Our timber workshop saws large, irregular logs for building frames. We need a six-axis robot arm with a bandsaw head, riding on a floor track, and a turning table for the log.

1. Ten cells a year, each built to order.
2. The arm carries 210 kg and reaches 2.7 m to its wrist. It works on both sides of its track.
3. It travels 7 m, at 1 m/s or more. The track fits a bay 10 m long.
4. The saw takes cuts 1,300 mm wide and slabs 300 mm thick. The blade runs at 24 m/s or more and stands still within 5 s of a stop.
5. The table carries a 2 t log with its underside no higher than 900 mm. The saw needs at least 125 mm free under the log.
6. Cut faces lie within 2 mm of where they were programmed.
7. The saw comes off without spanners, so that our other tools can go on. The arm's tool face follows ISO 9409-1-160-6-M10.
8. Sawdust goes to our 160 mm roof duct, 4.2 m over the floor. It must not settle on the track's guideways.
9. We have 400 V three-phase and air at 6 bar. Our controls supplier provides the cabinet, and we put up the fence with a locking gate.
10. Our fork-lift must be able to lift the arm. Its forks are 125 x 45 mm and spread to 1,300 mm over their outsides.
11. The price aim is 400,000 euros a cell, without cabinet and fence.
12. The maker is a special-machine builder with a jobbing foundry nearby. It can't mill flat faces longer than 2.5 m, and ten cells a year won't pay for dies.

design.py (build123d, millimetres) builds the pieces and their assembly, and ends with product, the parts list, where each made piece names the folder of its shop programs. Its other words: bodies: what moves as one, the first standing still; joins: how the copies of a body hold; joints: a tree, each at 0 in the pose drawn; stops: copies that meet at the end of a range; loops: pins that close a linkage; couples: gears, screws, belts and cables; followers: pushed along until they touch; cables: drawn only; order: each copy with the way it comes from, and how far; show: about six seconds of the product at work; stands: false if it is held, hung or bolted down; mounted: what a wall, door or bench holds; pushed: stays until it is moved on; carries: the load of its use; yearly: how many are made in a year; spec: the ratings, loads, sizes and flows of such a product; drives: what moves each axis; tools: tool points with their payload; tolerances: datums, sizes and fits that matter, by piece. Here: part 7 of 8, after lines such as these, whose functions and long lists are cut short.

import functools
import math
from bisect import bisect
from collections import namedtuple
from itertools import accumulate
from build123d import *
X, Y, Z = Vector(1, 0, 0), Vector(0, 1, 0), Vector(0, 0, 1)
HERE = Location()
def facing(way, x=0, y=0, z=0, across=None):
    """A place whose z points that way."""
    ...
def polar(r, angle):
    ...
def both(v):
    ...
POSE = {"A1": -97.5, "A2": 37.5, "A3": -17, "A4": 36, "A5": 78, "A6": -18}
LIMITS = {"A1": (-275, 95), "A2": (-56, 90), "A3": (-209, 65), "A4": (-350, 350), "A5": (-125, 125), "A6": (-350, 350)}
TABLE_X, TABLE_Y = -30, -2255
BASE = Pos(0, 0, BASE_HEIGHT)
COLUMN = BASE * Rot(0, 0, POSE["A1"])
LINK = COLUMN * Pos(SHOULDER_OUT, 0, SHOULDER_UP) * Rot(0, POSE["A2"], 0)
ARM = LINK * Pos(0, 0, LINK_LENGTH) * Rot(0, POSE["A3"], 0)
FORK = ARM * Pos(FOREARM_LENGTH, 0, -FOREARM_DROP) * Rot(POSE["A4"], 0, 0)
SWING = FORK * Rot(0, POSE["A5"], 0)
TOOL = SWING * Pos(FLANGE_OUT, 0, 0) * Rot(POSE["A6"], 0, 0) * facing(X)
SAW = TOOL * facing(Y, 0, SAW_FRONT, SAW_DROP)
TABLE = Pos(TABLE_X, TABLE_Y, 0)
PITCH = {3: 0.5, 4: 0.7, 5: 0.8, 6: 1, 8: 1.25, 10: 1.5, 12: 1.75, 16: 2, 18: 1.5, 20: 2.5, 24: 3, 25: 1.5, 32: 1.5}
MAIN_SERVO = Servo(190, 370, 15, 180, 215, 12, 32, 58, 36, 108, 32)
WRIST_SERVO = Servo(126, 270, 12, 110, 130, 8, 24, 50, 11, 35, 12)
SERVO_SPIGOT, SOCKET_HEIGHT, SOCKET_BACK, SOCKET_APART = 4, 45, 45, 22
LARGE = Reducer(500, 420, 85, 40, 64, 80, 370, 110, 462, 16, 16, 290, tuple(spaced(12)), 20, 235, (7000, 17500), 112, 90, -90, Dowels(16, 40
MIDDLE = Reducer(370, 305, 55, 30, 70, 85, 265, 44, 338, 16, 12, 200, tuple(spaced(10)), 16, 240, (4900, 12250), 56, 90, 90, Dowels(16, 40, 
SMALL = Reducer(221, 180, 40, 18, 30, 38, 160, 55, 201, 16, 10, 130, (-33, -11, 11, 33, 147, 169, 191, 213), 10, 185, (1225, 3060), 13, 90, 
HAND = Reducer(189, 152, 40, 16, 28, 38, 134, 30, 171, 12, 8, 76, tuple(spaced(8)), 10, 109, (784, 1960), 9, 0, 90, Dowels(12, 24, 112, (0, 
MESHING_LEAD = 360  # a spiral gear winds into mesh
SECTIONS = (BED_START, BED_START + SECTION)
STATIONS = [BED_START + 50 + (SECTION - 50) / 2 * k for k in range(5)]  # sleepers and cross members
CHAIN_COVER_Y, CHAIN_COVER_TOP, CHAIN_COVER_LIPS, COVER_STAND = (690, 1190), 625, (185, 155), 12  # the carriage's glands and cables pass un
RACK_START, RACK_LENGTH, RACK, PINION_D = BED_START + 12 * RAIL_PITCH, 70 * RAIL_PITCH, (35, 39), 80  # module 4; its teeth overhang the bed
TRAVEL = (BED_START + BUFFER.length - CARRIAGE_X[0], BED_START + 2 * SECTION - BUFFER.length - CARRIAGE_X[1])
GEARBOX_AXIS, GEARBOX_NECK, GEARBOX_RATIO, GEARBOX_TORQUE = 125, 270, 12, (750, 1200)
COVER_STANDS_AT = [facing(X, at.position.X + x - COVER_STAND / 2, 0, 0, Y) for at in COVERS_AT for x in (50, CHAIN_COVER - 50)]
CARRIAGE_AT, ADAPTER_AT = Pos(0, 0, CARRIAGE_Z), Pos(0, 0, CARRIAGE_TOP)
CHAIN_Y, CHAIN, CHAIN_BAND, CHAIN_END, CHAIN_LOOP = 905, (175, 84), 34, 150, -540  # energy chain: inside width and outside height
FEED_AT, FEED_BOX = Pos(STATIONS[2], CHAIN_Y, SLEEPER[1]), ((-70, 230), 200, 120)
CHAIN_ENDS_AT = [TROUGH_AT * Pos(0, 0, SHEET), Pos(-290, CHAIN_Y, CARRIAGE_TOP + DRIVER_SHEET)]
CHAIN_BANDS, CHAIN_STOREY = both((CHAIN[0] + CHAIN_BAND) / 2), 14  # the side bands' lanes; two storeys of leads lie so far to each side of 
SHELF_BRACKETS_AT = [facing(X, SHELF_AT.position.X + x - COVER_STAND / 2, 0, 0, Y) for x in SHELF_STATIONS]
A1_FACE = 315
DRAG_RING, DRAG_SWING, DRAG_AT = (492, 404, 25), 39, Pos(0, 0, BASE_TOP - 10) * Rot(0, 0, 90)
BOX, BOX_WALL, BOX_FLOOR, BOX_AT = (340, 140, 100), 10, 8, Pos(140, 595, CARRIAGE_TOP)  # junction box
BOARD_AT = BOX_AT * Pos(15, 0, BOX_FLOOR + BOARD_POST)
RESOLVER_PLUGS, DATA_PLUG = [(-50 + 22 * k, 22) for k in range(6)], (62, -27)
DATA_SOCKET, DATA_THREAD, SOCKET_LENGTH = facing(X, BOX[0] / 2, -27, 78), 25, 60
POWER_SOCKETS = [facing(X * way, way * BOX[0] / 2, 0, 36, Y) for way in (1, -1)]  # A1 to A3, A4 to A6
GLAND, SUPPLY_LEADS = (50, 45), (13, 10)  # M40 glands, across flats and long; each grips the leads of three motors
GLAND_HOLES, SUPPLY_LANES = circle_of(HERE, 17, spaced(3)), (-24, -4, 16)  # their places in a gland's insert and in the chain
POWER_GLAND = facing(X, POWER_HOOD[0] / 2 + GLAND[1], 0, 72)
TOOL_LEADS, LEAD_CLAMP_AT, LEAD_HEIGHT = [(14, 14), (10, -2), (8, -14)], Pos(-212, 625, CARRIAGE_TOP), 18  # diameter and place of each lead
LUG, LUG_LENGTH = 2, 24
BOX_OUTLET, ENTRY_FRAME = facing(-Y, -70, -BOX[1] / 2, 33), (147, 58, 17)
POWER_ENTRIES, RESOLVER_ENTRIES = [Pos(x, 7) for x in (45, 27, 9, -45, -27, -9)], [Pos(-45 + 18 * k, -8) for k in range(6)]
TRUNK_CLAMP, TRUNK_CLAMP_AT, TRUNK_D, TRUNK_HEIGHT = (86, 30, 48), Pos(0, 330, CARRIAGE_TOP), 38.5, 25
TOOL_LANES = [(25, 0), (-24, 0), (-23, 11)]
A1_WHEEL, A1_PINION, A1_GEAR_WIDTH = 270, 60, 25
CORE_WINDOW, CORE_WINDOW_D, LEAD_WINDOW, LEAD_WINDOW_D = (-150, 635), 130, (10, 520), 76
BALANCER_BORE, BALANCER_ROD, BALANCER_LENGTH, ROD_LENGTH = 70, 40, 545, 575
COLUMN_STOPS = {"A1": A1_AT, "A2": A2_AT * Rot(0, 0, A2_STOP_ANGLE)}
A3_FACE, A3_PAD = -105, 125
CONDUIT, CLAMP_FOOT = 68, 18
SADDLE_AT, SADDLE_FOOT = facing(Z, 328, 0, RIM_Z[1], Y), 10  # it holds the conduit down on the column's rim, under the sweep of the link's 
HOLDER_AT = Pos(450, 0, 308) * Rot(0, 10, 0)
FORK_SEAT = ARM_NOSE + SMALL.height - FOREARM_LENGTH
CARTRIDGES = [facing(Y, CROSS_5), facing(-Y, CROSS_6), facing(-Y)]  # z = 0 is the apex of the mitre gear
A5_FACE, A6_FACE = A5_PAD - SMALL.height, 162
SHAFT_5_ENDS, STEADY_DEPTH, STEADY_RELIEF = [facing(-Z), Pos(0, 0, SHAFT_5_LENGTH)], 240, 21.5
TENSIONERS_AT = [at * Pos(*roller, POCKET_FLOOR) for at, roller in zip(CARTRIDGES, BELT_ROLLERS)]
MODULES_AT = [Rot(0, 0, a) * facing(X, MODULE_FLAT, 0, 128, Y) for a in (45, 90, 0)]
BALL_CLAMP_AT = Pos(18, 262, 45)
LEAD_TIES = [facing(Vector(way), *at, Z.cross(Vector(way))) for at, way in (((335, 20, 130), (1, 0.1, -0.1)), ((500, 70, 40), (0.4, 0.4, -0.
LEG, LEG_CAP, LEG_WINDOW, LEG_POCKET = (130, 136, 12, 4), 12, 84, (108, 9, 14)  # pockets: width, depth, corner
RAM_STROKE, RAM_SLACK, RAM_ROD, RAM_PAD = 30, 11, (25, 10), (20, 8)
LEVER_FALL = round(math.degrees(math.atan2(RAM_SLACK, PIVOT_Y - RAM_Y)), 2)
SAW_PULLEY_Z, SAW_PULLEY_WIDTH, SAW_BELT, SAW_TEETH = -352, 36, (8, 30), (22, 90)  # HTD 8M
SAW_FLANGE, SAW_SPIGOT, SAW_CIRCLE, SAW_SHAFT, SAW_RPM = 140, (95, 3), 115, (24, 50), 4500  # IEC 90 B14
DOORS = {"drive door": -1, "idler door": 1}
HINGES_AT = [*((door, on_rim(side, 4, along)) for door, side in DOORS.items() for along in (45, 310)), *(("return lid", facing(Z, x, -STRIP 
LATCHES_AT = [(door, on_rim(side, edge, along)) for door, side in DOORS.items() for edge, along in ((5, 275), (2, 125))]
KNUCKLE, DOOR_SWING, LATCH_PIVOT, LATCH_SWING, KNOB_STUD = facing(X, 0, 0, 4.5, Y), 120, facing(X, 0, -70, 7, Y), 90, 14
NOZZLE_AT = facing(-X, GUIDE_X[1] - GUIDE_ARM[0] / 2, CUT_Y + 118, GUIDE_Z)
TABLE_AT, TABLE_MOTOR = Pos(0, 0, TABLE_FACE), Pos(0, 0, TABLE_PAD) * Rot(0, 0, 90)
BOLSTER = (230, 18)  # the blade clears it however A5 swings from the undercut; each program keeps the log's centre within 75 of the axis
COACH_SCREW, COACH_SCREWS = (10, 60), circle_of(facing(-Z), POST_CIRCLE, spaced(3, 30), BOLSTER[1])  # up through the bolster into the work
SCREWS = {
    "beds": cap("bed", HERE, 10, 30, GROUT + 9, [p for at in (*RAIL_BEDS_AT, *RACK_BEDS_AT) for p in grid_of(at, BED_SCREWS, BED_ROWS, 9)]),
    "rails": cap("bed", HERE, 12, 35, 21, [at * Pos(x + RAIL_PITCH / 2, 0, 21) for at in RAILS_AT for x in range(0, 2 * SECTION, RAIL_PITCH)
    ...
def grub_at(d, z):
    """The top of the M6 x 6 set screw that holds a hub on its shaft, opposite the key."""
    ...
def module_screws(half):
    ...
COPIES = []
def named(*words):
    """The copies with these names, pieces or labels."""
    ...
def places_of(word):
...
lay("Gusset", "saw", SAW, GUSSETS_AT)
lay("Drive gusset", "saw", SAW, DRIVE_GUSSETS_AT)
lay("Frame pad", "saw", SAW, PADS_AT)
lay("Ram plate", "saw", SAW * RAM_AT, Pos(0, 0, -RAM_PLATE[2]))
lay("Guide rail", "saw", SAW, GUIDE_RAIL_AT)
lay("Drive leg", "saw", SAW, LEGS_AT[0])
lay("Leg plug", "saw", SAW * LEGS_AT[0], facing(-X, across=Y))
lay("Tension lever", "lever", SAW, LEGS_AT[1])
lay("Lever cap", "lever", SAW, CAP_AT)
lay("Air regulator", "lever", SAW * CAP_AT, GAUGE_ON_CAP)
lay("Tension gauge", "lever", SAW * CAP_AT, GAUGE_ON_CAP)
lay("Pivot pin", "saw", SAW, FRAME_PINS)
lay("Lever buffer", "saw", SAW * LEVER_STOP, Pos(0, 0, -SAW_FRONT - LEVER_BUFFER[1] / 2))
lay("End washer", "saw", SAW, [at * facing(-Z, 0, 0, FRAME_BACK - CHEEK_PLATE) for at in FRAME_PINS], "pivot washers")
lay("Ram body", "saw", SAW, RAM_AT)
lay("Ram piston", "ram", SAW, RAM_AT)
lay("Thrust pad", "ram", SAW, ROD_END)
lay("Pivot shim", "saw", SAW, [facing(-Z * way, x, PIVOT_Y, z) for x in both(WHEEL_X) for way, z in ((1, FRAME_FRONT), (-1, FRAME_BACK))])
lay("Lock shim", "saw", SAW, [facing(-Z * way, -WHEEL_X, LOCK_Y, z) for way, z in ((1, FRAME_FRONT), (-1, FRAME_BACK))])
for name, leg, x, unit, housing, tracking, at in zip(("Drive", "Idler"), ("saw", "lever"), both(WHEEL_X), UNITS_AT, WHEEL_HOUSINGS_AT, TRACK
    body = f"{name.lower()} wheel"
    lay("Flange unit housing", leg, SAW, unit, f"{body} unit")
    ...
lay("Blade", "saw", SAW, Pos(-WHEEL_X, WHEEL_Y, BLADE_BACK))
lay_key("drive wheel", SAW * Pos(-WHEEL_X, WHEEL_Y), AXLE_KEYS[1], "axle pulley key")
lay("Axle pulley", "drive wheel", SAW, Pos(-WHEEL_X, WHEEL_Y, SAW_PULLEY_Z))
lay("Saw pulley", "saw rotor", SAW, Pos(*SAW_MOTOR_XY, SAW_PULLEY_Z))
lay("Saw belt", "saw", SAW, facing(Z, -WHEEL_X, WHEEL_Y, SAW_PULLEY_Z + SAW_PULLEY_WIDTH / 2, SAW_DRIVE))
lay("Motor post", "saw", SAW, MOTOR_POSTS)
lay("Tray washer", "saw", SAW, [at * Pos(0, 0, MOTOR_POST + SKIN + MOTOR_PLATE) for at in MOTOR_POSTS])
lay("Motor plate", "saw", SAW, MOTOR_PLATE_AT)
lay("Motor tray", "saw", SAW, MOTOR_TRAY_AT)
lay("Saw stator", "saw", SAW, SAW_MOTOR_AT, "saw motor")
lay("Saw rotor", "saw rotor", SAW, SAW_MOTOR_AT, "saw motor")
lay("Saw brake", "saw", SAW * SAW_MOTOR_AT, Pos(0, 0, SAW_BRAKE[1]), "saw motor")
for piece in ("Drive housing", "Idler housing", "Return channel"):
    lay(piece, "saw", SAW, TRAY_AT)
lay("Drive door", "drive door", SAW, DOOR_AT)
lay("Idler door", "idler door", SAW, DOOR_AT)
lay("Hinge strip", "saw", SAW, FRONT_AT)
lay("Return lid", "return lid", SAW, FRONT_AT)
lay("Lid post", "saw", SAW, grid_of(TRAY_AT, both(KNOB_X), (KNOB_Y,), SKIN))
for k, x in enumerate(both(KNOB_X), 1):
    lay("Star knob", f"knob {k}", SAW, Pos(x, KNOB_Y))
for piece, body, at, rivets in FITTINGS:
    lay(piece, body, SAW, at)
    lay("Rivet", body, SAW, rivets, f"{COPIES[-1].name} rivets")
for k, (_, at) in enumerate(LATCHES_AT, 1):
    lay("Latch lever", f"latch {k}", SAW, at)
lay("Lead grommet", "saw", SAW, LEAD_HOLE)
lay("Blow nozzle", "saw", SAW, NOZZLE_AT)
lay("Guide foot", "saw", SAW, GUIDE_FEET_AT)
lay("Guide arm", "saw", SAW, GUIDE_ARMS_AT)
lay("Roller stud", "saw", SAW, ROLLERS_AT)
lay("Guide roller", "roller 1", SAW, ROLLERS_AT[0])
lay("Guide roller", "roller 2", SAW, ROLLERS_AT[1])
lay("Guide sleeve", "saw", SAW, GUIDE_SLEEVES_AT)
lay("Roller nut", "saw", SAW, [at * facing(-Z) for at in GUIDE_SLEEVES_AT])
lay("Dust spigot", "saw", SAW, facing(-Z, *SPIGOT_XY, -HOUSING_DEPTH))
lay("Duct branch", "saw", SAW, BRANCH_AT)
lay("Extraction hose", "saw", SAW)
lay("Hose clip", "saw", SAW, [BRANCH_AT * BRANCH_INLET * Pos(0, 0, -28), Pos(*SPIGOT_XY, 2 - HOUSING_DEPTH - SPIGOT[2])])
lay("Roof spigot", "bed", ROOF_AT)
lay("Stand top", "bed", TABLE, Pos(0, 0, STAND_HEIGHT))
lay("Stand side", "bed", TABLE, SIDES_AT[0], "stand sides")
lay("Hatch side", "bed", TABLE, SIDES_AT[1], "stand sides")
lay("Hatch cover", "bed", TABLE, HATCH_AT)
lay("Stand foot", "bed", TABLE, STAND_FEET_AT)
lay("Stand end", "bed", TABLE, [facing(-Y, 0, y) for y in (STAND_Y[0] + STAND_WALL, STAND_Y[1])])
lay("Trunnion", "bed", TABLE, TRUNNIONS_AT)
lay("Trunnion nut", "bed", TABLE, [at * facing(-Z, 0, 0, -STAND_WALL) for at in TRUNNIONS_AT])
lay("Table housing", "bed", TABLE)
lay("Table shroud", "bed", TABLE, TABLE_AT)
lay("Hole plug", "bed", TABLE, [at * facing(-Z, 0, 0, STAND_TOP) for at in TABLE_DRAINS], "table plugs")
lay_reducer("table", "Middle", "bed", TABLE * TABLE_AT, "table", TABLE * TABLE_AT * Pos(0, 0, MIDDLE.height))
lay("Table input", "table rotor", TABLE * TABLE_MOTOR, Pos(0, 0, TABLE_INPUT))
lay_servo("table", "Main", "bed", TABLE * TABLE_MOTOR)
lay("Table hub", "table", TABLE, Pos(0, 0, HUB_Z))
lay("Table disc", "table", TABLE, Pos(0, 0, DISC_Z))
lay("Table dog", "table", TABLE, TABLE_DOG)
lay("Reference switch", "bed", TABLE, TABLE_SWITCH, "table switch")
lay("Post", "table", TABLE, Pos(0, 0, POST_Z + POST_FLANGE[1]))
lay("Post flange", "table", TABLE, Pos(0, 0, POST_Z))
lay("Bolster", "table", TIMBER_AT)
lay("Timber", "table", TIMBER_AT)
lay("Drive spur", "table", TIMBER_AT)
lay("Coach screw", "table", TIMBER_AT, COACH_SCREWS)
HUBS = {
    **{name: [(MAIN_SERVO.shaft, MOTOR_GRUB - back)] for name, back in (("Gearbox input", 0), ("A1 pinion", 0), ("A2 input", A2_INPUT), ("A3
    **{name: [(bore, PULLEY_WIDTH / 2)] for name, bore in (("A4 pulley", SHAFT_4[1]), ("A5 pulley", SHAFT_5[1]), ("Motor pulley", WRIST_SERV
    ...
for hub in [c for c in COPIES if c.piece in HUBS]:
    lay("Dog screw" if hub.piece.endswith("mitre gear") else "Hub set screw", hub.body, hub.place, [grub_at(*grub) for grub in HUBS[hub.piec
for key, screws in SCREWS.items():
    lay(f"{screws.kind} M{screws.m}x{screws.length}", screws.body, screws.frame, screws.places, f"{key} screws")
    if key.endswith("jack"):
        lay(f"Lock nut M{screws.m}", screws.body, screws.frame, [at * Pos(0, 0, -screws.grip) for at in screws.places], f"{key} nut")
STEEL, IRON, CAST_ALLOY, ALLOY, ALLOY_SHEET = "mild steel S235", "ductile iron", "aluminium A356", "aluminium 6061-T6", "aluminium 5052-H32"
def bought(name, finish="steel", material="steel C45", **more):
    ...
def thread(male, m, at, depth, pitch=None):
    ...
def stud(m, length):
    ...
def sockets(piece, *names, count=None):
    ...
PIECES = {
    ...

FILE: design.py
    "Leg plug": bought("rubber push-in plug for rectangular tube", "#35373b rubber", "rubber EPDM"),
    "Air regulator": bought("relieving air regulator 0 to 10 bar with check valve, pressure switch and push-in fittings", "aluminium", ALLOY, threads=[*stud(12, LEG_CAP), thread(False, 10, Pos(0, 0, 26), 12, 1)]),
    "Tension gauge": bought("back-entry pressure gauge 80, 0 to 10 bar", "black plastic", "ABS", threads=[thread(True, 10, Pos(0, 0, 26), 10, 1)]),
    **{name: bought("stop hinge 54 x 36, opens 120 degrees", "black paint", STEEL) for name in ("Hinge", "Hinge leaf")},
    **{name: bought("toggle latch 90 x 30, wire bail, self-locking past centre", "zinc steel", STEEL) for name in ("Latch", "Latch lever")},
    "Latch catch": bought("catch plate for toggle latch 90", "zinc steel", STEEL),
    "Door switch": bought("plunger safety switch, positive opening, 24 V 1 A, with two-core lead", "black plastic", "PA6"),
    "Lead grommet": bought("rubber grommet 8/14 for a 2 mm wall", "black rubber", "rubber EPDM"),
    "Blow nozzle": bought("air blow-off nozzle with mounting bar and push-in fitting", "aluminium", ALLOY, threads=sockets(NOZZLE_AT, "nozzle")),
    "Hose clip": bought("hose cuff 100 with worm-drive hose clip", "#2a2b2d paint", "stainless steel 304", grams=60),
    "Rivet": bought("blind rivet 4 x 8, grip 4", "aluminium", ALLOY_SHEET, set=True),
    "Star knob": bought("star knob 38 with stud M6 x 14", "black plastic", "PA6", threads=stud(6, 14)),
    "Duct branch": bought("sheet-metal duct bend 100/160 with foot", "zinc steel", ALLOY_SHEET),
    "Extraction hose": bought("polyurethane spiral extraction hose 160 with hose clip", "#c98a5a plastic", "TPU", grams=900),
    "Roof spigot": bought("duct spigot 160", "zinc steel", STEEL),
    "Trunnion": bought("lifting trunnion 52 with stud M16", "zinc steel", threads=stud(16, 27)),
    "Table dog": bought("stop pin 32 x 130 with stud M10", "blackened steel", threads=stud(10, 20)),
    "Drive spur": bought("four-prong drive centre 56, shank 20"),
    "Coach screw": bought("coach screw DIN 571 10 x 60", "zinc steel", threads=[thread(True, COACH_SCREW[0], Pos(0, 0, -BOLSTER[1]), COACH_SCREW[1] - BOLSTER[1], -4.5)]),
    "Timber": bought("hardwood log section", "#c58a63 paint", "oak"),  # the work: it comes away once its coach screws are out, and is listed as part of the table
}
for name, grubs in HUBS.items():
    PIECES[name]["threads"] = [thread(False, 6, grub_at(*grub), 6) for grub in grubs]


def joined(how, first, second):
    """Joins the copies of two words in pairs; a single copy is joined to all of the others."""
    a, b = named(first), named(second)
    count = max(len(a), len(b))
    return [[a[k * len(a) // count], b[k * len(b) // count], how] for k in range(count)]


SPANS = [(section, station) for section in (1, 2) for station in range(2 * section - 1, 2 * section + 2)]
DOWELLED = {"A1": "Base", "A2": "Link arm", "A3": "Link arm", "A4": "Wrist fork", "A5": "Wrist fork", "A6": "Tool flange", "table": "Table hub"}
JOINS = [
    *([f"Track beam-{section + side}", f"{piece}-{station}", "weld"] for piece in ("Sleeper", "Cross member") for side in (0, 2) for section, station in SPANS),
    *([f"Deck-{section}", f"Cross member-{station}", "weld"] for section, station in SPANS),
    *([f"Cover stand-{k}", f"Sleeper-{k // 2 + 1}", "weld"] for k in range(1, len(COVER_STANDS_AT) + 1)),
    *([f"Stop plate-{end}", f"{piece}-{station}", "weld"] for piece in ("Sleeper", "Cross member") for end, station in ((1, 1), (2, len(STATIONS)))),
    *([f"Upstand-{section}", f"Track beam-{section}", "weld"] for section in (1, 2)),
    *(["Chain trough-1", f"Sleeper-{station}", "weld"] for station in (1, 2, 3)),
    *([f"Shelf bracket-{k}", f"Track beam-{3 + (at.position.X > SECTIONS[1])}", "weld"] for k, at in enumerate(SHELF_BRACKETS_AT, 1)),
    *joined("clamp", "Glide strip", "Chain shelf"),
    *(join for pair in (("Drag tooth", "Drag ring"), ("Stop wedge", "Stop foot"), ("Outrigger", "Pocket foot"), ("Fork pocket", "Outrigger"), ("Neck", "Neck plate"), ("Neck", "Doubler"), ("Doubler", "Backbone"),
                        ("Frame web", "Backbone"), ("Frame web", "Drive gusset"), ("Gusset", "Backbone"), ("Drive gusset", "Backbone"),
                        ("Frame pad", "Backbone"), ("Guide rail", "Backbone"), ("Ram plate", "Gusset-1"), ("Ram plate", "Gusset-2"), ("Motor post", "Drive gusset-2"), ("Guide arm", "Guide foot"), ("Guide sleeve", "Guide arm"),
                        ("Hinge strip", "Return channel"),
                        ("Lid post", "Return channel"), ("Dust spigot", "Drive housing"), ("stand sides", "Stand top"), ("Stand end", "Stand top"), ("Stand end", "Stand side"), ("Stand end", "Hatch side"),
                        ("Stand foot", "stand sides"), ("Post flange", "Post"), ("Bolster", "Post"), ("Cradle side", "Cradle base")) for join in joined("weld", *pair)),
    *(join for pair in (("base pins", "Adapter plate"), ("Rack dowel", "Rack"), ("Centre tube", "Base"), ("Notch post", "Base"), ("A1 stop dowels", "Column"), ("A2 stop dowels", "Column"), ("A3 stop dowels", "Forearm"),
                        ("Centre seal", "Column"), ("Closing cap", "Column"), ("Tube plug", "Bracket tube"), ("Leg plug", "Drive leg"), ("Lever buffer", "Pivot pin-3"), ("Balancer pin-1", "Column"), ("Balancer pin-2", "Link arm"),
                        ("Steady bearing", "Middle shaft"), ("Tip seal", "Middle shaft"), ("Nose seal", "Bearing nose"), ("Swing seal", "Swing housing"), *((f"{body} seal", f"{body} sleeve") for body in CROSS_BODIES),
                        ("Needle bearing", "Outer shaft"), ("Pilot bearing", "Wrist fork"), ("Bearing 6010 outer", "Forearm"), ("Bearing 6010 inner", "Outer shaft"), ("Bearing 6006 outer", "Bearing nose"),
                        *((f"Bearing 6004 outer-{k + 1}", f"{CROSS_BODIES[k // 2]} sleeve") for k in range(6)), ("Bearing 6004 inner", "Cross shaft"), ("Bearing 61914 outer", "Swing housing"),
                        ("Bearing 22207 outer", "Bearing housing"), ("Bearing 22207 inner", "axles"), ("Band wheel", "axles"), ("Centring ring", "Wrist fork"), ("forearm plugs", "Forearm"), ("fork plugs", "Wrist fork"), ("table plugs", "Table housing"), ("Drive spur", "Bolster")) for join in joined("press", *pair)),
    *(join for axis, link in DOWELLED.items() for join in joined("press", f"{axis} dowels", link)),
    # The changer's halves lock by air-driven balls, a worm clip holds the hose, and the three protector rings grip the blue hose's ribs
    *(join for pair in (("Changer plate", "Changer master"), ("Ball clamp", "Bracket tube"), ("Extraction hose", "Duct branch"),
                        ("Hose clip-1", "Duct branch"), ("Hose clip-2", "Dust spigot")) for join in joined("clamp", *pair)),
    *(join for pair in (("Tyre", "Band wheel"), ("Grout", "guide beds"), ("Rail strip", "Rail"), ("Bearing 6006 inner", "Middle shaft"),
                        ("Tip bearing", "Middle shaft"), ("Bearing 61914 inner", "A6 idler sleeve")) for join in joined("glue", *pair)),
]


def hinge(name, on, moves, at, **more):
    at = places_of(at)[0] if isinstance(at, str) else at
    return {"name": name, "type": "hinge", "on": on, "moves": moves, "at": [*at.position], "axis": [*at.z_axis.direction], **more}


def slide(name, on, moves, at, stroke, **more):
    return {**hinge(name, on, moves, at, range=[*stroke], **more), "type": "slide"}


def arm_axis(name, on, moves, frame, way):
    return hinge(name, on, moves, frame * facing(way), range=[limit - POSE[name] for limit in LIMITS[name]])


def spinning(body, on, piece):
    return hinge(body, on, body, piece)


JOINTS = [
    slide("track", "bed", "carriage", CARRIAGE_AT * facing(X), TRAVEL),
    arm_axis("A1", "carriage", "column", COLUMN * Pos(0, 0, A1_FACE), Z),
    arm_axis("A2", "column", "link", LINK, Y),
    arm_axis("A3", "link", "forearm", ARM * Pos(0, A3_FACE), Y),
    arm_axis("A4", "forearm", "fork", FORK * Pos(FORK_SEAT, 0), X),
    arm_axis("A5", "fork", "swing", SWING, Y),
    arm_axis("A6", "swing", "saw", SWING * Pos(A6_FACE, 0), X),
    hinge("table", "bed", "table", TABLE * TABLE_AT),
    hinge("drag stop", "carriage", "drag ring", "Drag ring", range=[*both(DRAG_SWING)]),
    spinning("track pinion", "carriage", "Track pinion"),
    *(spinning(f"{axis} rotor", on, f"{axis} motor") for axis, on in (("track", "carriage"), ("A1", "column"), ("A2", "column"), ("A3", "forearm"), ("A4", "forearm"), ("A5", "forearm"), ("A6", "fork"), ("table", "bed"))),
    spinning("A1 input", "column", "A1 input"),
    spinning("A4 shaft", "forearm", "Outer shaft"),
    spinning("A5 shaft", "fork", "Middle shaft"),
    spinning("A5 cross", "fork", "Cross shaft-1"),
    spinning("A5 input", "fork", "A5 input"),
    spinning("A6 cross", "fork", "Cross shaft-2"),
    spinning("A6 idler", "swing", "Cross shaft-3"),
    spinning("A6 input", "swing", "A6 input"),
    spinning("A5 tensioner", "fork", "Tensioner roller-1"),
    spinning("A6 tensioner", "fork", "Tensioner roller-2"),
    hinge("balancer", "column", "balancer", PIVOT_AT * facing(Y)),
    slide("balancer rod", "balancer", "balancer rod", BALANCER * facing(X), (ROD_LENGTH + 62 - STROKE.length, ROD_LENGTH + BALANCER_LENGTH - 50 - STROKE.length)),
    hinge("blade", "saw", "drive wheel", "Band wheel-1"),
    spinning("saw rotor", "saw", "Saw rotor"),
    slide("tension", "saw", "ram", "Ram body", (-RAM_SLACK, 0)),  # from fully in to the taut blade; without a blade the lever goes on 15, to the other side of its buffer
    hinge("lever", "saw", "lever", "Pivot pin-2", range=[-LEVER_FALL, 0]),
    spinning("idler wheel", "lever", "Band wheel-2"),
    spinning("roller 1", "saw", "Guide roller-1"),
    spinning("roller 2", "saw", "Guide roller-2"),
    *(hinge(f"latch {k}", "saw", f"latch {k}", SAW * at * LATCH_PIVOT, range=[0, LATCH_SWING], holds_by=[f"Latch-{k}", f"Latch lever-{k}"]) for k, (_, at) in enumerate(LATCHES_AT, 1)),
    *(hinge(door, "saw", door, SAW * HINGES_AT[k][1] * KNUCKLE, range=[0, DOOR_SWING], after={f"latch {k}": LATCH_SWING, f"latch {k + 1}": LATCH_SWING}, holds_by=[f"Latch lever-{k}", f"Latch catch-{k}"])
      for door, k in zip(DOORS, (1, 3))),
    *({**hinge(f"knob {k}", "saw", f"knob {k}", f"Star knob-{k}", range=[0, 360 * KNOB_STUD], pitch=PITCH[6], comes_out=True), "type": "screw"} for k in (1, 2)),
    hinge("return lid", "saw", "return lid", SAW * HINGES_AT[-1][1] * KNUCKLE, range=[0, DOOR_SWING], after={f"knob {k}": 360 * KNOB_STUD for k in (1, 2)}, holds_by=["Star knob-1", "Return lid-1"]),
]


def geared(follows, drive, ratio, a, b, **more):
    return {"follows": follows, "drive": drive, "ratio": ratio, "between": [a, b], **more}


def belted(follows, drive, a, b, band):
    return {"follows": follows, "drive": drive, "between": [a, b], "belt": band}


# A4 also turns the shafts of A5 and A6, and A5 the belt of A6; the controller takes that out. Each train is listed alone
# The guide rollers and tension rollers run on the blade and the belts by friction, and are listed as free
COUPLES = [
    geared("track pinion", "track", 360 / math.pi / PINION_D, "Track pinion-1", "Rack-1", unit=True),
    geared("track rotor", "track pinion", GEARBOX_RATIO, "Gearbox input-1", "Gearbox output-1", unit=True),
    geared("A1 input", "A1", LARGE.ratio * A1_PINION / A1_WHEEL, "A1 input-1", "Large reducer carrier-1", unit=True),
    geared("A1 rotor", "A1 input", -A1_WHEEL / A1_PINION, "A1 pinion-1", "A1 input-1", unit=True),
    geared("A2 rotor", "A2", -LARGE.ratio, "A2 input-1", "Large reducer carrier-2", unit=True),
    geared("A3 rotor", "A3", MIDDLE.ratio, "A3 input-1", "Middle reducer carrier-1", unit=True),
    geared("A4 shaft", "A4", SMALL.ratio, "A4 input-1", "Small reducer carrier-1", unit=True),
    belted("A4 rotor", "A4 shaft", "Motor pulley-1", "A4 pulley-1", "Rear belt-1"),
    geared("A5 input", "A5", -SMALL.ratio, "A5 input-1", "Small reducer case-2", unit=True),
    belted("A5 cross", "A5 input", "Wrist pulley-1", "Wrist pulley-4", "A5 belt-1"),
    geared("A5 shaft", "A5 cross", 1, "A5 mitre gear-1", "A5 cross gear-1"),
    belted("A5 rotor", "A5 shaft", "Motor pulley-2", "A5 pulley-1", "Rear belt-2"),
    geared("A6 input", "A6", HAND.ratio, "A6 input-1", "Hand reducer carrier-1", unit=True),
    geared("A6 idler", "A6 input", -1, "Mitre gear-2", "A6 input gear-1"),
    belted("A6 cross", "A6 idler", "Wrist pulley-2", "Wrist pulley-3", "A6 belt-1"),
    geared("A6 rotor", "A6 cross", 1, "A6 mitre gear-1", "Mitre gear-1"),
    geared("table rotor", "table", MIDDLE.ratio, "Table input-1", "Middle reducer carrier-2", unit=True),
    belted("saw rotor", "blade", "Saw pulley-1", "Axle pulley-1", "Saw belt-1"),
    belted("idler wheel", "blade", "Tyre-2", "Tyre-1", "Blade-1"),
]

EFFICIENCY = 0.85


def servo_drive(joint, servo, ratio, limits, **more):
    """The inverter limits each motor to what its gear bears."""
    rated, peak = (round(min(torque * ratio * EFFICIENCY, limit)) for torque, limit in zip((servo.torque, servo.peak), limits))
    return {"joint": joint, "by": named(f"{joint} motor")[:2], "rated": rated, "peak": peak, "brake": True, **more}


DRIVES = [
    servo_drive("track", MAIN_SERVO, GEARBOX_RATIO * 2000 / PINION_D, [torque * 2000 / PINION_D for torque in GEARBOX_TORQUE], speed=1150),
    servo_drive("A1", MAIN_SERVO, LARGE.ratio, LARGE.torque, speed=86),
    servo_drive("A2", MAIN_SERVO, LARGE.ratio, LARGE.torque, speed=84),  # the counterbalance leaves it 6700 N m at most
    servo_drive("A3", MAIN_SERVO, MIDDLE.ratio, MIDDLE.torque, speed=84),
    servo_drive("A4", WRIST_SERVO, SMALL.ratio, SMALL.torque, speed=100),
    servo_drive("A5", WRIST_SERVO, SMALL.ratio, SMALL.torque, speed=110, **{"with": "A4"}),
    servo_drive("A6", WRIST_SERVO, HAND.ratio, HAND.torque, speed=184, **{"with": "A4"}),  # with A5 too
    servo_drive("table", MAIN_SERVO, MIDDLE.ratio, MIDDLE.torque, speed=84),
    {"joint": "blade", "by": named("saw motor")[:2], "rated": 45, "peak": 68, "speed": round(SAW_RPM * 6 * SAW_TEETH[0] / SAW_TEETH[1]), "brake": True},  # the blade runs at 28 m/s, and stands in 2 s
    {"joint": "tension", "by": ["Ram body-1", "Ram piston-1"], "rated": 3300, "peak": 4700, "speed": 20},  # at 4.2 and 6 bar; the regulator is set to 3.4 bar, which strains the blade to 150 N/mm2
]


def put(frame, way, travel, *words, **more):
    return {"put": [copy for word in words for copy in ([word] if word[0] == "@" else named(word))], "from": [*(frame * facing(way)).z_axis.direction], "travel": travel, **more}


def on_axis(travel, *words, way=Z):
    """Steps that bring copies in along their own axes, one at a time."""
    return [put(places_of(copy)[0], way, travel, copy) for copy in named(*words)]


def hub_on(frame, way, travel, word):
    return [put(frame, way, travel, word), *on_axis(70, f"{named(word)[0]} set screws")]


def screwed(*names):
    return [put(places_of(f"{name} screws")[0], Z, SCREWS[name].length + 5, f"{name} screws") for name in names]


def jacked(name):
    """Jack screws go in with their lock nuts on."""
    return [step for screw_, nut_ in zip(named(f"{name} screws"), named(f"{name} nut")) for at in places_of(nut_)
            for step in (group(screw_, {"put": [screw_]}, put(at, -Z, SCREWS[name].length, nut_)), put(at, Z, SCREWS[name].length, f"@{screw_}"))]


def earthed(name):
    return [*on_axis(10, f"{name} lug"), *screwed(f"{name} earth")]


def under_column(word):
    """Steps that bring copies down on the base's flange; where the column overhangs it, they come along the track first."""
    return [{"put": [copy], "path": [[0, 0, 110], [-700, 0, 110]][:1 + (at.position.X < 0)]} for copy, at in zip(named(word), places_of(word))]


def laid_in(how, *words):
    return {"put": named(*words), "in_place": how}


def group(name, *steps):
    return {"group": name, "steps": [*steps]}


def motor_on(axis, hub=None):
    at = places_of(f"{axis} motor")[0]
    if not hub:
        return [put(at, -Z, 120, f"{axis} motor")]
    return [group(f"{axis} servo", {"put": named(f"{axis} motor")}, *hub_on(at, Z, 70, hub)), put(at, -Z, 320, f"@{axis} servo")]


def reducer_ready(axis, *more):
    """A reducer gets its plugs on the bench."""
    return group(f"{axis} unit", {"put": named(f"{axis} reducer", *more)}, *on_axis(15, f"{axis} oil plugs"))


def dowelled(*axes):
    """A link lies alone on the press's anvil while it gets the dowels of those axes."""
    return [{"put": named(DOWELLED[axes[0]])}, *on_axis(30, *(f"{axis} dowels" for axis in axes))]


def column_stop(k, axis):
    at = COLUMN * COLUMN_STOPS[axis]
    return [*on_axis(30, f"{axis} stop dowels"), group(f"{axis} stop", {"put": [f"Stop foot-{k}"]}, put(at, Z, 20, f"Stop wedge-{k}")), put(at, Z, 100, f"@{axis} stop"),
            *screwed(f"{axis} stop"), *on_axis(20, f"{axis} buffer")]


def cartridge(k, body):
    at = FORK * CARTRIDGES[k - 1]
    return [group(f"{body} shaft", {"put": [f"Cross shaft-{k}"]}, put(at, -Z, 60, f"{body} seal"), put(at, -Z, 60, f"{body} gear bearing"), put(at, Z, 60, f"{body} pulley bearing"), *on_axis(10, f"{body} gear key", f"{body} pulley key"),
                  put(at, Z, 150, f"{body} sleeve"), *on_axis(50, f"{body} circlip"), *hub_on(at, -Z, 40, f"{body} mitre")),
            put(at, Z, 160, f"@{body} shaft", lead=MESHING_LEAD, at=[*at.position]), *screwed(f"cartridge {k}")]


def wrist_belt(k, axis, *pulleys):
    """A belt goes on together with its two flanged pulleys, and its roller after it."""
    at = FORK * TENSIONERS_AT[k - 1]
    return [group(f"{axis} belt set", {"put": [*pulleys]}, *on_axis(70, *(f"{name} set screws" for name in pulleys)), laid_in("threaded", f"{axis} belt")), put(at, Z, 60, f"@{axis} belt set"),
            put(at, Z, 60, f"{axis} tensioner"), *screwed(f"tensioner {k}")]


def riveted(*pieces, way=Z):
    """Each fitting goes on with the other pieces of its unit, and then its rivets."""
    return [step for unit in zip(*map(named, pieces)) for at in places_of(unit[0]) for step in (put(at, way, 20, *unit), put(at, Z, 15, *(f"{copy} rivets" for copy in unit)))]


def wheel_axle(k, side):
    """An axle goes into its leg with the front bearing on; the rear unit and its jack screw follow."""
    return [group(f"{side} axle", {"put": named("axles")[k - 1:k]}, put(SAW, Z, 80, f"{side} wheel bearing"), put(SAW, Z, 110, f"Bearing housing-{k}"), put(SAW, -Z, 250, f"Circlip 72-{k}")),
            put(SAW, Z, 320, f"@{side} axle"), put(SAW, -Z, 100, f"{side} wheel unit"), *on_axis(20, f"Tracking plate-{k}"), *screwed(f"{side} bearing", f"{side} unit", f"{side} tracking"), *jacked(f"{side} jack")]


TRACK_STEPS = [
    {"put": named("Sleeper")}, *on_axis(300, "Track beam"), put(HERE, Z, 200, "Cross member"), *on_axis(200, "Deck", "Upstand", "Chain trough"), put(HERE, Z, 250, "Stop plate", "Cover stand", "Shelf bracket"),
    {"put": named("Feed box"), "path": [[0, 0, 130], [200, 0, 130], [200, 0, CHAIN_COVER_TOP]]}, *on_axis(130, "Chain end-1"), *screwed("feed", "fixed end"), *earthed("bed"), *on_axis(30, "Track buffer"),
    *on_axis(60, "Chain shelf"), *screwed("shelf"), *on_axis(30, "Glide strip"),
    *on_axis(60, "guide beds"), put(HERE, Z, 30, "Jack screw"), *screwed("beds"), *(laid_in("poured", copy) for copy in named("Grout")),
    put(HERE, Z, 200, "Rack"), *screwed("rack"), put(HERE, Z, 70, "Rack dowel", "Track dog"), put(HERE, Z, 200, "Rail"), *screwed("rails"), put(HERE, Z, 20, "Rail strip"), put(HERE, -X, 1450, "Rail block"),
    put(HERE, Z, 200, "Carriage"), *screwed("blocks"), put(HERE, Z, 100, "Adapter plate"), *screwed("adapter"), put(HERE, Z, 50, "base pins"),
    group("chain driver", {"put": named("Chain driver")}, put(HERE, Z, 20, "Chain end-2"), *screwed("moving end")), put(HERE, Z, 100, "@chain driver"), *screwed("driver"),
    *on_axis(30, "Jack block"), *screwed("jack block"), *jacked("mesh jack"),
    group("track drive", {"put": named("gearbox")}, put(HERE, -Z, 60, "Track pinion"), *on_axis(20, "pinion keeper"), *screwed("pinion"), *motor_on("track", "Gearbox input"), *screwed("track motor")),
    put(HERE, Z, 150, "@track drive"), *screwed("gearbox"), *on_axis(90, "Lubricator", "track switch"),
    group("box", {"put": named("Junction box")}, *on_axis(20, "Entry frame"), *screwed("entry frame")),
    put(HERE, Z, 100, "@box"), *screwed("box"), *on_axis(20, "Data socket", "power sockets", "power socket screws", "Lead clamp", "Trunk clamp"), *screwed("lead clamp", "trunk clamp"), *earthed("box"), *earthed("carriage"),
    put(HERE, Z, 90, "Board standoff"), put(HERE, Z, 90, "Resolver board"), *screwed("board"), put(HERE, Z, 20, "Box lid"), *screwed("box lid"),
    *on_axis(80, "Rail roof"), *screwed("rail roofs"), *on_axis(200, "Rail guard", "Chain cover", "Rack guard", way=-Z), *screwed("guards", "chain covers", "rack guards"),
]
SWING_STEPS = [
    {"put": named("Swing housing")}, put(SWING, -Y, 40, "61914"), put(SWING, -Y, 20, "Swing seal"),
    reducer_ready("A6", "A6 input"), group("A6 gear", {"put": ["@A6 unit"]}, *hub_on(SWING, -X, 40, "A6 input gear")), put(SWING, X, 200, "@A6 gear"), *screwed("A6 case"),
    reducer_ready("A5"), put(SWING, Y, 100, "@A5 unit"), *screwed("A5 case"), group("flange", *dowelled("A6")), put(TOOL, Z, 30, "@flange"), *screwed("A6 hub"),
    *on_axis(30, "swing plug", "Gauge holder", "A6 gauge"), *screwed("gauge holder"),
]
FOREARM_STEPS = [
    {"put": named("Forearm")}, *on_axis(16, "forearm plugs"), reducer_ready("A3"), put(ARM, -Y, 260, "@A3 unit"), *screwed("A3 case"), *motor_on("A3", "A3 input"), *screwed("A3 motor"),
    *on_axis(90, "A3 stop dowels", "A3 stop"), *screwed("A3 stop"), *on_axis(20, "A3 buffer"), put(ARM, -X, 30, "6010"), *on_axis(10, "Bearing keeper"), *screwed("bearing keeper"),
    group("A4 gear", {"put": named("Outer shaft")}, *on_axis(30, "Needle bearing", way=-Z), *on_axis(10, "Outer front key"), *hub_on(ARM, X, 50, "A4 input"), reducer_ready("A4"), put(ARM, X, 100, "@A4 unit")),
    put(ARM, X, 1050, "@A4 gear"), *screwed("A4 case"), *on_axis(10, "Outer rear key"), *hub_on(ARM, -X, 40, "A4 pulley"),
    group("nose", {"put": named("Bearing nose")}, put(ARM, -X, 60, "6006"), *on_axis(40, "Circlip 55"), put(ARM, -X, 40, "Nose seal")), put(ARM, X, 30, "@nose"), *screwed("nose"),
    group("middle shaft", {"put": named("Middle shaft")}, *on_axis(STEADY_DEPTH + 10, "Steady bearing"), put(ARM, X, 30, "Tip seal"), put(ARM, X, 25, "Tip bearing"), *on_axis(10, "Middle front key")), put(ARM, X, 1200, "@middle shaft"),
    *on_axis(10, "Middle rear key"), *hub_on(ARM, -X, 40, "A5 pulley"), *hub_on(ARM, X, 80, "A5 mitre gear"),
    put(ARM, -X, 1400, "Inner shaft"), *on_axis(120, "Thrust bearing"),
    *on_axis(10, "Inner rear key", "Inner front key"), *hub_on(ARM, -X, 40, "Coupling"), *hub_on(ARM, X, 120, "A6 mitre gear"),
    laid_in("threaded", "Rear belt"), put(ARM, -X, 200, "Motor carrier"), *screwed("carrier low", "carrier high"), *jacked("belt jack"),
    *motor_on("A4", "Motor pulley-1"), *motor_on("A5", "Motor pulley-2"), *motor_on("A6"), *on_axis(50, "Nut strip-1", "Nut strip-3", way=-Y), *on_axis(50, "Nut strip-2", "Nut strip-4", way=Y),
    *screwed("belt motors", "A6 motor"), *on_axis(20, "Carrier cover-1"), *on_axis(20, "Carrier cover-2", way=-Z), *screwed("carrier cover left", "carrier cover right"),
    group("fork", *dowelled("A4"), *on_axis(250, "Pilot bearing")),
    put(ARM, X, 260, "@fork"), *screwed("A4 hub"), *on_axis(16, "fork plugs"), group("swing", *SWING_STEPS), put(FORK, X, 300, "@swing"), put(FORK, Y, 50, "Centring ring", "A5 dowels"), *screwed("A5 hub"), *on_axis(140, "fork gauges"), put(FORK, Y, 150, "A5 input"),
    *(step for k, body in enumerate(CROSS_BODIES, 1) for step in cartridge(k, body)), *wrist_belt(1, "A5", "Wrist pulley-1", "Wrist pulley-4"), *wrist_belt(2, "A6", "Wrist pulley-2", "Wrist pulley-3"),
    *on_axis(40, "Large cover", "Small cover", "fork oil plugs"), *screwed("large cover", "small cover"),
    group("cradle", {"put": named("Cradle base")}, put(ARM, Z, 30, "Cradle side")), put(ARM, Z, 30, "@cradle"), *screwed("cradle"),
    put(ARM, Z, 120, "Hose holder", "Holder collar"), *screwed("holder left", "holder right"), *on_axis(20, "Conduit clamp-3", "Harness clamp", "Clamp nut"),
]
ARM_STEPS = [
    *dowelled("A1"), group("drag stop", {"put": named("Drag ring")}, put(HERE, -Z, 20, "Drag tooth")), put(HERE, Z, 70, "@drag stop"),
    put(HERE, Z, 50, "Centre tube"), put(HERE, Z, 30, "Notch post", "Drum standoff"), put(HERE, Z, 250, "Drum"), *screwed("drum"),
    group("column", {"put": named("Column")}, put(COLUMN, -Z, 150, "Centre seal"), reducer_ready("A1", "A1 input"), put(COLUMN, -Z, 150, "@A1 unit"), *screwed("A1 case"), *column_stop(1, "A1"),
          *on_axis(15, "A1 gear plugs"), put(COLUMN, X, 150, "Conduit saddle"), put(COLUMN, Z, 750, "saddle screws"), reducer_ready("A2"), put(COLUMN, -Y, 200, "@A2 unit"), *screwed("A2 case"), *column_stop(2, "A2"),
          *motor_on("A1", "A1 pinion"), *screwed("A1 motor"), *motor_on("A2", "A2 input"), *screwed("A2 motor"), *on_axis(35, "Closing cap"), *on_axis(25, "A1 gauge")),
    put(HERE, Z, 260, "@column"), *screwed("A1 hub"),
    *(step for k in (1, 2) for step in (group(f"pocket {k}", {"put": [f"Pocket foot-{k}"]}, put(HERE, Z, 30, f"Outrigger-{k}"), put(HERE, Z, 100, f"Fork pocket-{k}")), put(HERE, Z, 30, f"@pocket {k}"))), *screwed("pockets"),
    group("link", *dowelled("A2", "A3")), put(LINK, -Y, 100, "@link"), *screwed("A2 hub"), *on_axis(20, "Conduit clamp-1", "Conduit clamp-2", "Link strip"), *screwed("link strip"), *on_axis(200, "link gauges"), *on_axis(70, "Balancer pin"),
    put(LINK, -Y, 200, "Balancer cylinder", "Balancer rod", "Eye bush"), *on_axis(20, "pin keepers"), *screwed("column pin", "link pin"),
    group("forearm", *FOREARM_STEPS), put(ARM, Y, 100, "@forearm"), *screwed("A3 hub"),
]
SAW_STEPS = [
    {"put": named("Backbone")}, put(SAW, Y, 30, "Doubler"), put(SAW, Y, 30, "Neck"), put(SAW, Y, 30, "Neck plate"), put(SAW, -Y, 30, "Guide rail", "Frame web"), put(SAW, Z, 30, "Gusset-1", "Drive gusset-1", "Frame pad-1"),
    put(SAW, -Z, 30, "Gusset-2", "Drive gusset-2", "Frame pad-2"), put(SAW, -Y, 150, "Ram plate"), put(SAW, -Z, 20, "Motor post"), put(SAW, X, 150, "Ram body", "Ram piston"), *screwed("ram"),
    *on_axis(20, "Thrust pad"), put(SAW, -X, 150, "Drive leg"), put(SAW, Y, 20, "Leg plug"), put(SAW, X, 150, "Tension lever"), put(SAW, -Y, 110, "Lever buffer"), put(SAW, Y, 100, "Pivot shim"), put(SAW, -X, 100, "Lock shim"),
    put(SAW, Z, 170, "Pivot pin"), put(SAW, -Z, 20, "pivot washers"), *screwed("pivots", "leg front", "leg back"),
    put(SAW, Y, 20, "Lever cap"), *screwed("lever cap"), *on_axis(20, "Air regulator", "Tension gauge"),
    *wheel_axle(1, "drive"), *wheel_axle(2, "idler"), put(SAW, Z, 50, "Wheel spacer"),
    *on_axis(10, "Unit set screw", "drive wheel key", "idler wheel key", "axle pulley key"), *hub_on(SAW, -Z, 50, "Axle pulley"), *earthed("saw"),
    group("saw drive", {"put": named("saw motor")}, put(SAW, Z, 100, "Motor plate"), put(SAW, Z, 100, "Motor tray"), *screwed("saw motor"), *hub_on(SAW, Z, 100, "Saw pulley")), put(SAW, -Z, 120, "@saw drive"),
    laid_in("threaded", "Saw belt"), put(SAW, -Z, 20, "Tray washer"), *screwed("motor tray"),
    group("drive guard", {"put": named("Drive housing")}, put(SAW, -Z, 20, "Dust spigot")), put(SAW, Z, 150, "@drive guard"), put(SAW, Z, 150, "Idler housing"),
    group("return guard", {"put": named("Return channel")}, put(SAW, Z, 30, "Hinge strip", "Lid post")), put(SAW, Z, 150, "@return guard"), *screwed("housings", "channel"),
    *(step for k in (1, 2) for step in (group(f"wheel {k}", {"put": [f"Band wheel-{k}"]}, put(SAW, Z, 50, f"Tyre-{k}")), put(SAW, Z, 100, f"@wheel {k}"))),
    put(SAW, Z, 50, "wheel washers"), *screwed("drive wheel", "idler wheel"),
    *(step for k in (1, 2) for step in (group(f"guide {k}", {"put": [f"Guide foot-{k}"]}, put(SAW, -Y, 20, f"Guide arm-{k}"), put(SAW, Z, 60, f"Guide sleeve-{k}"),
                                              put(SAW, Z, 90, f"Roller stud-{k}", f"Guide roller-{k}"), put(SAW, -Z, 30, f"Roller nut-{k}")), put(SAW, -Y, 30, f"@guide {k}"))), *screwed("guides"),
    *on_axis(20, "Blow nozzle", "Lead grommet"), *screwed("nozzle"), put(SAW, Z, 100, "Blade"), *riveted("Door switch", way=-Z),
    put(SAW, Z, 30, "Drive door", "Idler door", "Return lid"), *riveted("Hinge", "Hinge leaf"), *riveted("Latch catch"), *riveted("Latch", "Latch lever"), put(SAW, Z, 25, "Star knob"),
    put(SAW, -Z, 30, "Duct branch"), *screwed("branch"), laid_in("threaded", "Extraction hose"), *on_axis(40, "Hose clip", way=-Z), put(SAW, Y, 120, "Changer plate"), *screwed("tool plate"),
    *on_axis(30, "Power module", "Signal module"), *screwed(*module_screws("tool")),
]

TABLE_STEPS = [
    {"put": named("Stand top")}, put(HERE, -Z, 30, "stand sides"), put(HERE, -Z, 420, "Stand end"), *on_axis(30, "Stand foot", way=X), *on_axis(35, "Trunnion", "Trunnion nut"),
    group("table drive", {"put": named("Table housing")}, *on_axis(16, "table plugs"), reducer_ready("table"), put(HERE, Z, 100, "@table unit"), *screwed("table case"), put(HERE, Z, 100, "Table shroud"), *screwed("shroud"),
          *motor_on("table", "Table input"), *screwed("table motor")),
    put(HERE, Z, 420, "@table drive"), *screwed("table housing"), *on_axis(80, "table switch"), *on_axis(20, "Hatch cover"), *screwed("hatch"),
    group("table hub", *dowelled("table")), put(HERE, Z, 30, "@table hub"), put(HERE, Z, 30, "Table disc"), *screwed("disc"), *on_axis(25, "Table dog"),
    group("post", {"put": named("Post")}, put(HERE, -Z, 20, "Post flange-1"), put(HERE, Z, 20, "Bolster")), put(HERE, Z, 30, "@post"), *on_axis(35, "post screws", "Drive spur", "Timber"),
    put(HERE, -Z, 65, "Coach screw"),
]
# Welded frames are painted before anything is screwed to them, and the protector rings go on with their hose
ORDER = [
    *TRACK_STEPS, group("positioner", *TABLE_STEPS), put(HERE, Z, 100, "@positioner"),
    group("arm", *ARM_STEPS), put(HERE, Z, 100, "@arm"), *under_column("Base washer"), *under_column("base screws"),
    group("bracket", {"put": named("Hose bracket")}, put(TOOL, Z, 20, "Tube block"), *screwed("tube block"), put(TOOL, X, 200, "Bracket tube"), put(TOOL, Z, 20, "Set screw"), put(TOOL, -X, 70, "Ball clamp"), *on_axis(20, "Tube plug")),
    group("master", {"put": named("Changer master")}, *on_axis(30, "Robot power module", "Robot signal module"), *screwed(*module_screws("robot"))),
    put(TOOL, Z, 30, "@bracket"), put(TOOL, Z, 80, "@master"), *screwed("master"), put(FORK, -Y, 100, "Protector"), put(SAW, Z, 30, "Cable tie"),
    group("saw", *SAW_STEPS), put(TOOL, Z, 90, "@saw"), put(HERE, Z, 50, "Roof spigot"),
]


def via(body, frame, *points):
    return [(body, (frame * Pos(*p)).position) for p in points]


def headings(way):
    runs = [b - a for (_, a), (_, b) in zip(way, way[1:])]
    return [(a / a.length ** 2 + b / b.length ** 2).normalized() for a, b in zip([runs[0], *runs], [*runs, runs[-1]])]


def beside(way, lane, across):
    """A way that keeps its lane (u, v) in a bundle; u starts along across."""
    moved = []
    for (body, p), heading in zip(way, headings(way)):
        across = (across - heading * across.dot(heading)).normalized()
        moved.append((body, p + across * lane[0] + heading.cross(across) * lane[1]))
    return moved


def cable(d, finish, *legs):
    way = [point for leg in legs for point in leg]
    return {"d": d, "finish": finish, "through": [[body, [*p], [*heading]] for (body, p), heading in zip(way, headings(way))]}


def into_plug(axis, side):
    """The last stretch to a servo's power plug (side 1) or resolver plug (side -1)."""
    stator = next(c for c in COPIES if c.label == f"{axis} motor")
    servo = SERVOS[stator.piece.split()[0]]
    return via(stator.body, stator.place, *((servo.square / 2 + SOCKET_HEIGHT + out, side * SOCKET_APART, SOCKET_BACK - servo.length) for out in (12, 0)))


def drag_chain(lane, storey=0):
    """A lane of the energy chain: from the feed box along the trough, round the loop and back under the cover to the carriage. Storey 1 is the outer one, -1 the inner."""
    (fixed, _, low), (moving, _, high) = (at.position + Z * (CHAIN[1] / 2 + way * storey * CHAIN_STOREY) for at, way in zip(CHAIN_ENDS_AT, both(1)))
    side = Pos(0, CHAIN_Y + lane)
    return (via("bed", side, *((x, 0, low) for x in (fixed + 5, fixed - CHAIN_END, fixed - 500, CHAIN_LOOP + 400, CHAIN_LOOP + 30)),
                *((CHAIN_LOOP - x, 0, (low + high) / 2 + z) for x, z in (polar((high - low) / 2, a) for a in (-90, -45, 0, 45))))
            + via("carriage", side, *((x, 0, high) for x in (CHAIN_LOOP, CHAIN_LOOP + 30, moving - CHAIN_END, moving - 20))))


def servo_leads(axis, route):
    """A servo's power and resolver leads; route gives the way of each up to its plug."""
    power = 10 if axis in ("A4", "A5", "A6") else 13
    return [cable(d, finish, route(side), into_plug(axis, side)) for side, d, finish in ((1, power, "#d9731f rubber"), (-1, 6, "#2f7d46 rubber"))]


TRUNK = (via("carriage", TRUNK_CLAMP_AT, *((0, y, TRUNK_HEIGHT) for y in (40, 20, -30))) + via("carriage", BASE, (0, 150, -22), (0, 40, 30), (0, 0, 140), (0, 0, 240))
         + via("column", COLUMN, (0, 0, 400), (0, 0, 445)))
ARM_CONDUIT = (via("column", COLUMN, (35, -130, 505), (50, -210, 490), (110, -330, 455), (230, -395, 500)) + via("link", LINK, (30, -385, -80), (0, -285, 60), (0, -260, 220), (0, -283, 550), (0, -290, 900), (0, -286, 1120), (15, -335, 1235))
               + via("forearm", ARM, (150, -410, 15), (305, -380, 55), (390, -285, 125), (400, -180, 158), (400, -140, 158), (380, 50, 130), (260, 165, 150), (120, 135, 235), (20, 110, 247), (-20, 110, 247), (-170, 110, 247)))
TOOL_CONDUIT = (via("column", COLUMN, (130, 345, 400), (265, 275, 388)) + via("column", COLUMN * SADDLE_AT, *((x, 0, CONDUIT / 2) for x in (110, 30, -30, -130)))
                + via("column", COLUMN, (322, -320, 398), (300, -455, 490)) + via("link", LINK, (20, -478, -80), (20, -456, 205), (20, -456, 265), (20, -460, 650), (20, -456, 1040), (20, -456, 1100))
                + via("forearm", ARM, (90, -520, 10), (260, -470, 70), (300, -330, 130), (300, -192, 148), (300, -132, 148)))
BLUE_HOSE = (via("forearm", ARM * HOLDER_AT, (-480, 0, 0), (-60, 0, 0), (10, 0, 0)) + via("forearm", ARM, (720, -70, 205))
             + [point for at in places_of("Protector") for point in via("fork", at, (0, 0, -20), (0, 0, 20))] + via("saw", TOOL * BALL_CLAMP_AT, (0, 0, -76), (0, 0, -40), (0, 0, 40)))
LEAD_WAY = via("column", COLUMN * Pos(LEAD_WINDOW[0], 0, LEAD_WINDOW[1]), (-6, 12, -30), (0, 62, 0), (0, 205, 0))
MOTOR_WAYS = {
    "A1": via("column", COLUMN, (-10, 4, 520), (-20, 14, 700), (-60, 0, 860), (-200, -60, 885), (-330, -87, 850)),
    "A2": LEAD_WAY + via("column", COLUMN, (30, 330, 560), (90, 500, 720)),
    "A3": via("forearm", ARM, (-240, 150, 240), (-225, 250, 220), (-60, 320, 190), (140, 380, 150), (215, 430, 50)),
    "A4": via("forearm", ARM, (-260, 125, 215), (-345, 190, 50), (-480, 200, -170)),
    "A5": via("forearm", ARM, (-260, 120, 240), (-400, 170, 185), (-525, 185, 110)),
    "A6": via("forearm", ARM, (-260, 125, 230), (-410, 210, 110), (-585, 195, -30)),
}


def arm_route(k, axis):
    def route(side):
        lane = polar(16.2, 60 * k + 30) if side < 0 else polar(7.6, 120 * k) if k < 3 else polar(13.4, 120 * k + 60)
        entry = BOX_AT * BOX_OUTLET * (POWER_ENTRIES if side > 0 else RESOLVER_ENTRIES)[k]
        if side > 0:
            pole, way = 20 * (k % 3) - 10, 1 if k < 3 else -1
            start = (via("carriage", BOX_AT * POWER_SOCKETS[k // 3], (pole, 4 * way, -BOX_WALL))
                     + via("carriage", entry * Pos(way * 42, 0, 42 - BOX[1] / 2 - pole), *((-way * x, 0, -z) for x, z in ((-1, 42), *(polar(42, a) for a in (90, 45, 0)), (42, -1)))))
        else:
            start = via("carriage", BOARD_AT * Pos(*RESOLVER_PLUGS[k]), (0, 0, 5), (0, -4, 5.5), (-14, -28, 11)) + via("carriage", entry, (14, 2, -30))
        shared = TRUNK if k < 2 else TRUNK + via("column", COLUMN, (4, -16, 490), (18, -65, 512)) + ARM_CONDUIT
        return start + via("carriage", entry, *((0, 0, z) for z in (-6, 0, ENTRY_FRAME[2], ENTRY_FRAME[2] + 8))) + beside(shared + MOTOR_WAYS[axis], lane, X)
    return route


def supply_leads(d, socket, storey, radius):
    """The leads of three of the arm's motors: from the feed box through a storey of the chain, and round a bend into their power socket."""
    holes = sorted((BOX_AT * socket * POWER_GLAND * at for at in GLAND_HOLES), key=lambda at: (round(at.position.X), at.position.Z))
    return [cable(d, "#d9731f rubber", drag_chain(lane, storey), via("carriage", Pos(hole.position.X - radius, CHAIN_Y + lane - radius, hole.position.Z), *(polar(radius, a) for a in (90, 60, 30, 0))),
                  via("carriage", hole, (0, 0, 10), (0, 0, -GLAND[1]))) for lane, hole in zip(SUPPLY_LANES, holes)]


def tool_lead(k, finish, conduit_lane, *loose):
    """A line to the tool changer: through the base, the black conduit, the retraction box and the blue hose."""
    d, x = TOOL_LEADS[k]
    turn = (via("forearm", ARM, (300, 30, 160), (390, 175, 205), (515, 150, 280))
            + via("forearm", ARM * HOLDER_AT, (-10, 88, 14), (-80, 88, 14), (-500, 88, 14), (-560, 88, 13), (-606, 44, 7), (-560, 0, 1)))
    return cable(d, finish, drag_chain(x - 56), via("carriage", LEAD_CLAMP_AT, (x - 25, 195 + x, 42), *((x, y, LEAD_HEIGHT) for y in (75, 20, -20, -55))),
                 beside(via("carriage", BASE, (-100, 468, -26)) + TRUNK + LEAD_WAY, TOOL_LANES[k], X),
                 beside(via("column", COLUMN, (15, 300, 485), (55, 345, 420)) + TOOL_CONDUIT + turn + BLUE_HOSE, conduit_lane, Z), *loose)


def through_ties(lane):
    return [point for at in LEAD_TIES for point in via("saw", SAW * at, (lane, 0, -10), (lane, 0, 10))]


def table_route(side):
    """From the feed box under the track, and along the floor into the positioner."""
    return (via("bed", Pos(FEED_BOX[0][1], 8 * side) * FEED_AT, (0, 0, 30), (20, 0, 30))
            + via("bed", Pos(FEED_AT.position.X + 8 * side, -8 * side, 8), (400, 800), (400, 700), (400, -700), (400, -800), (240, -960), (140, -960))
            + via("bed", Pos(TABLE_X + 8 * side, -8 * side, 8), (260, -960), (160, -960)) + via("bed", TABLE * Pos(8 * side, 0, 8), (0, 1130), (0, 1030), (0, 400)))


def into_lug(name):
    lug = next(c for c in COPIES if c.label == f"{name} lug")
    return via(lug.body, lug.place, (LUG_LENGTH + 4, 0, 4), (LUG_LENGTH, 0, 4))


def into_switch(label):
    switch = next(c for c in COPIES if c.label == label)
    return via(switch.body, switch.place, (0, 0, 55), (0, 0, 40))


def module_plug(k, plug):
    return via("saw", TOOL * MODULES_AT[k] * plug, (0, 0, 28), (0, 0, 18))


# The controller, its drives, the contactors and the stop button stand in a cabinet of their own; its leads end at the feed box.
# 600 V DC link, 22 kW: one inverter a servo, limited to the torque that its gear bears. Track, A1 to A3 and table: 20 A, 60 A peak, on 4 mm2; A4 to A6: 8 A, 26 A peak, on 1.5 mm2. Each has its orange lead.
#   The feed box bears 76 A a pole; the two power sockets (A1 to A3, A4 to A6) bear 70 A on nine poles each, with poles of their own for brakes and earth.
#   In the energy chain each motor keeps its own lead. All leads there are chain cables with a PUR sheath, rated for a moving bend of 10 diameters; the thickest is the saw's, 14 across.
# 24 V, 12 A: the eight holding brakes, from the brake outputs, on a pair in the same orange leads. The stop button drops the link's contactor and the brakes.
# 24 V, 0.3 A: the resolver board in the junction box, on the grey data lead. It excites and reads the resolvers of A1 to A6 over the green leads;
#   those of the track and the table go straight to the cabinet.
# 24 V, 0.1 A: the reference switches of the track and the table, on thin black leads to the controller's inputs.
# 400 V three-phase, 11 A, 17 A peak: the saw motor, from a 5.5 kW inverter with safe torque off in the stop circuit, on the thick grey lead (4 x 2.5 + 2 x 1 mm2) through the changer's power module.
# 24 V, 1.1 A: the saw's spring brake, from a brake output of its own, on the pair in that lead and two poles of that module. It lifts before the inverter starts, and closes when the stop circuit opens.
# 24 V, 1 A, on the white lead: the changer's lock valve and lock sensors and, through the signal module to the stop circuit, the saw's two door switches, its pressure switch
#   and the cylinder's end-of-stroke switch (blade broken). Air, 6 bar, on the blue tube: the changer, the blade's tensioning cylinder and the blow-off nozzle.
# Each rail has its breaker or fuse in the cabinet. Earth: a core in every motor's lead, and green-yellow bonds to the bed, the carriage, the junction box and the saw's frame.
# The blade is bare in the throat: the cell's fence guards it, and its door, in the stop circuit, stays locked until a standstill monitor finds the saw at rest.
# The extraction hose hangs 3900 long, and the cycle needs 3600 of it with its bends. While the saw is coupled, the controller keeps its outlet within 3150 of the roof spigot;
#   the rest of the track serves the cell's other tools.
CABLES = [
    *(lead for k, axis in enumerate(MOTOR_WAYS) for lead in servo_leads(axis, arm_route(k, axis))),
    *servo_leads("track", lambda side: drag_chain(67 + 7 * side) + via("carriage", Pos(8 * side, 7 * side), (-100, 972, 410), (400, 960, 408), (680, 780, 408), (790, 620, 420), (880, 250, 520), (880, -60, 560))),
    *servo_leads("table", table_route),
    cable(5, "black rubber", table_route(-2), via("bed", TABLE, (-150, 250, 150)), into_switch("table switch")),
    *(cable(CHAIN_BAND, "black plastic", drag_chain(lane)[1:-1]) for lane in CHAIN_BANDS),
    *(lead for route in zip(SUPPLY_LEADS, POWER_SOCKETS, (1, -1), (150, 120)) for lead in supply_leads(*route)),
    cable(12, "grey rubber", drag_chain(34), via("carriage", HERE, (-100, 939, 408), (240, 939, 403), (410, 840, 408), (445, 690, 425), (438, 612, 456)), via("carriage", BOX_AT * DATA_SOCKET, (0, 0, SOCKET_LENGTH + 15), (0, 0, SOCKET_LENGTH))),
    cable(5, "black rubber", drag_chain(-80), via("carriage", HERE, (-278, 820, 434), (-256, 780, 420), (-266, 690, 412), (-274, 630, 450), (-279, 580, 480)), into_switch("track switch")),
    cable(6, "grey rubber", via("carriage", BOX_AT * DATA_SOCKET, (0, 0, -BOX_WALL), (0, 0, -BOX_WALL - 12)), via("carriage", BOARD_AT * Pos(*DATA_PLUG), (12, 0, 5), (0, 0, 5))),
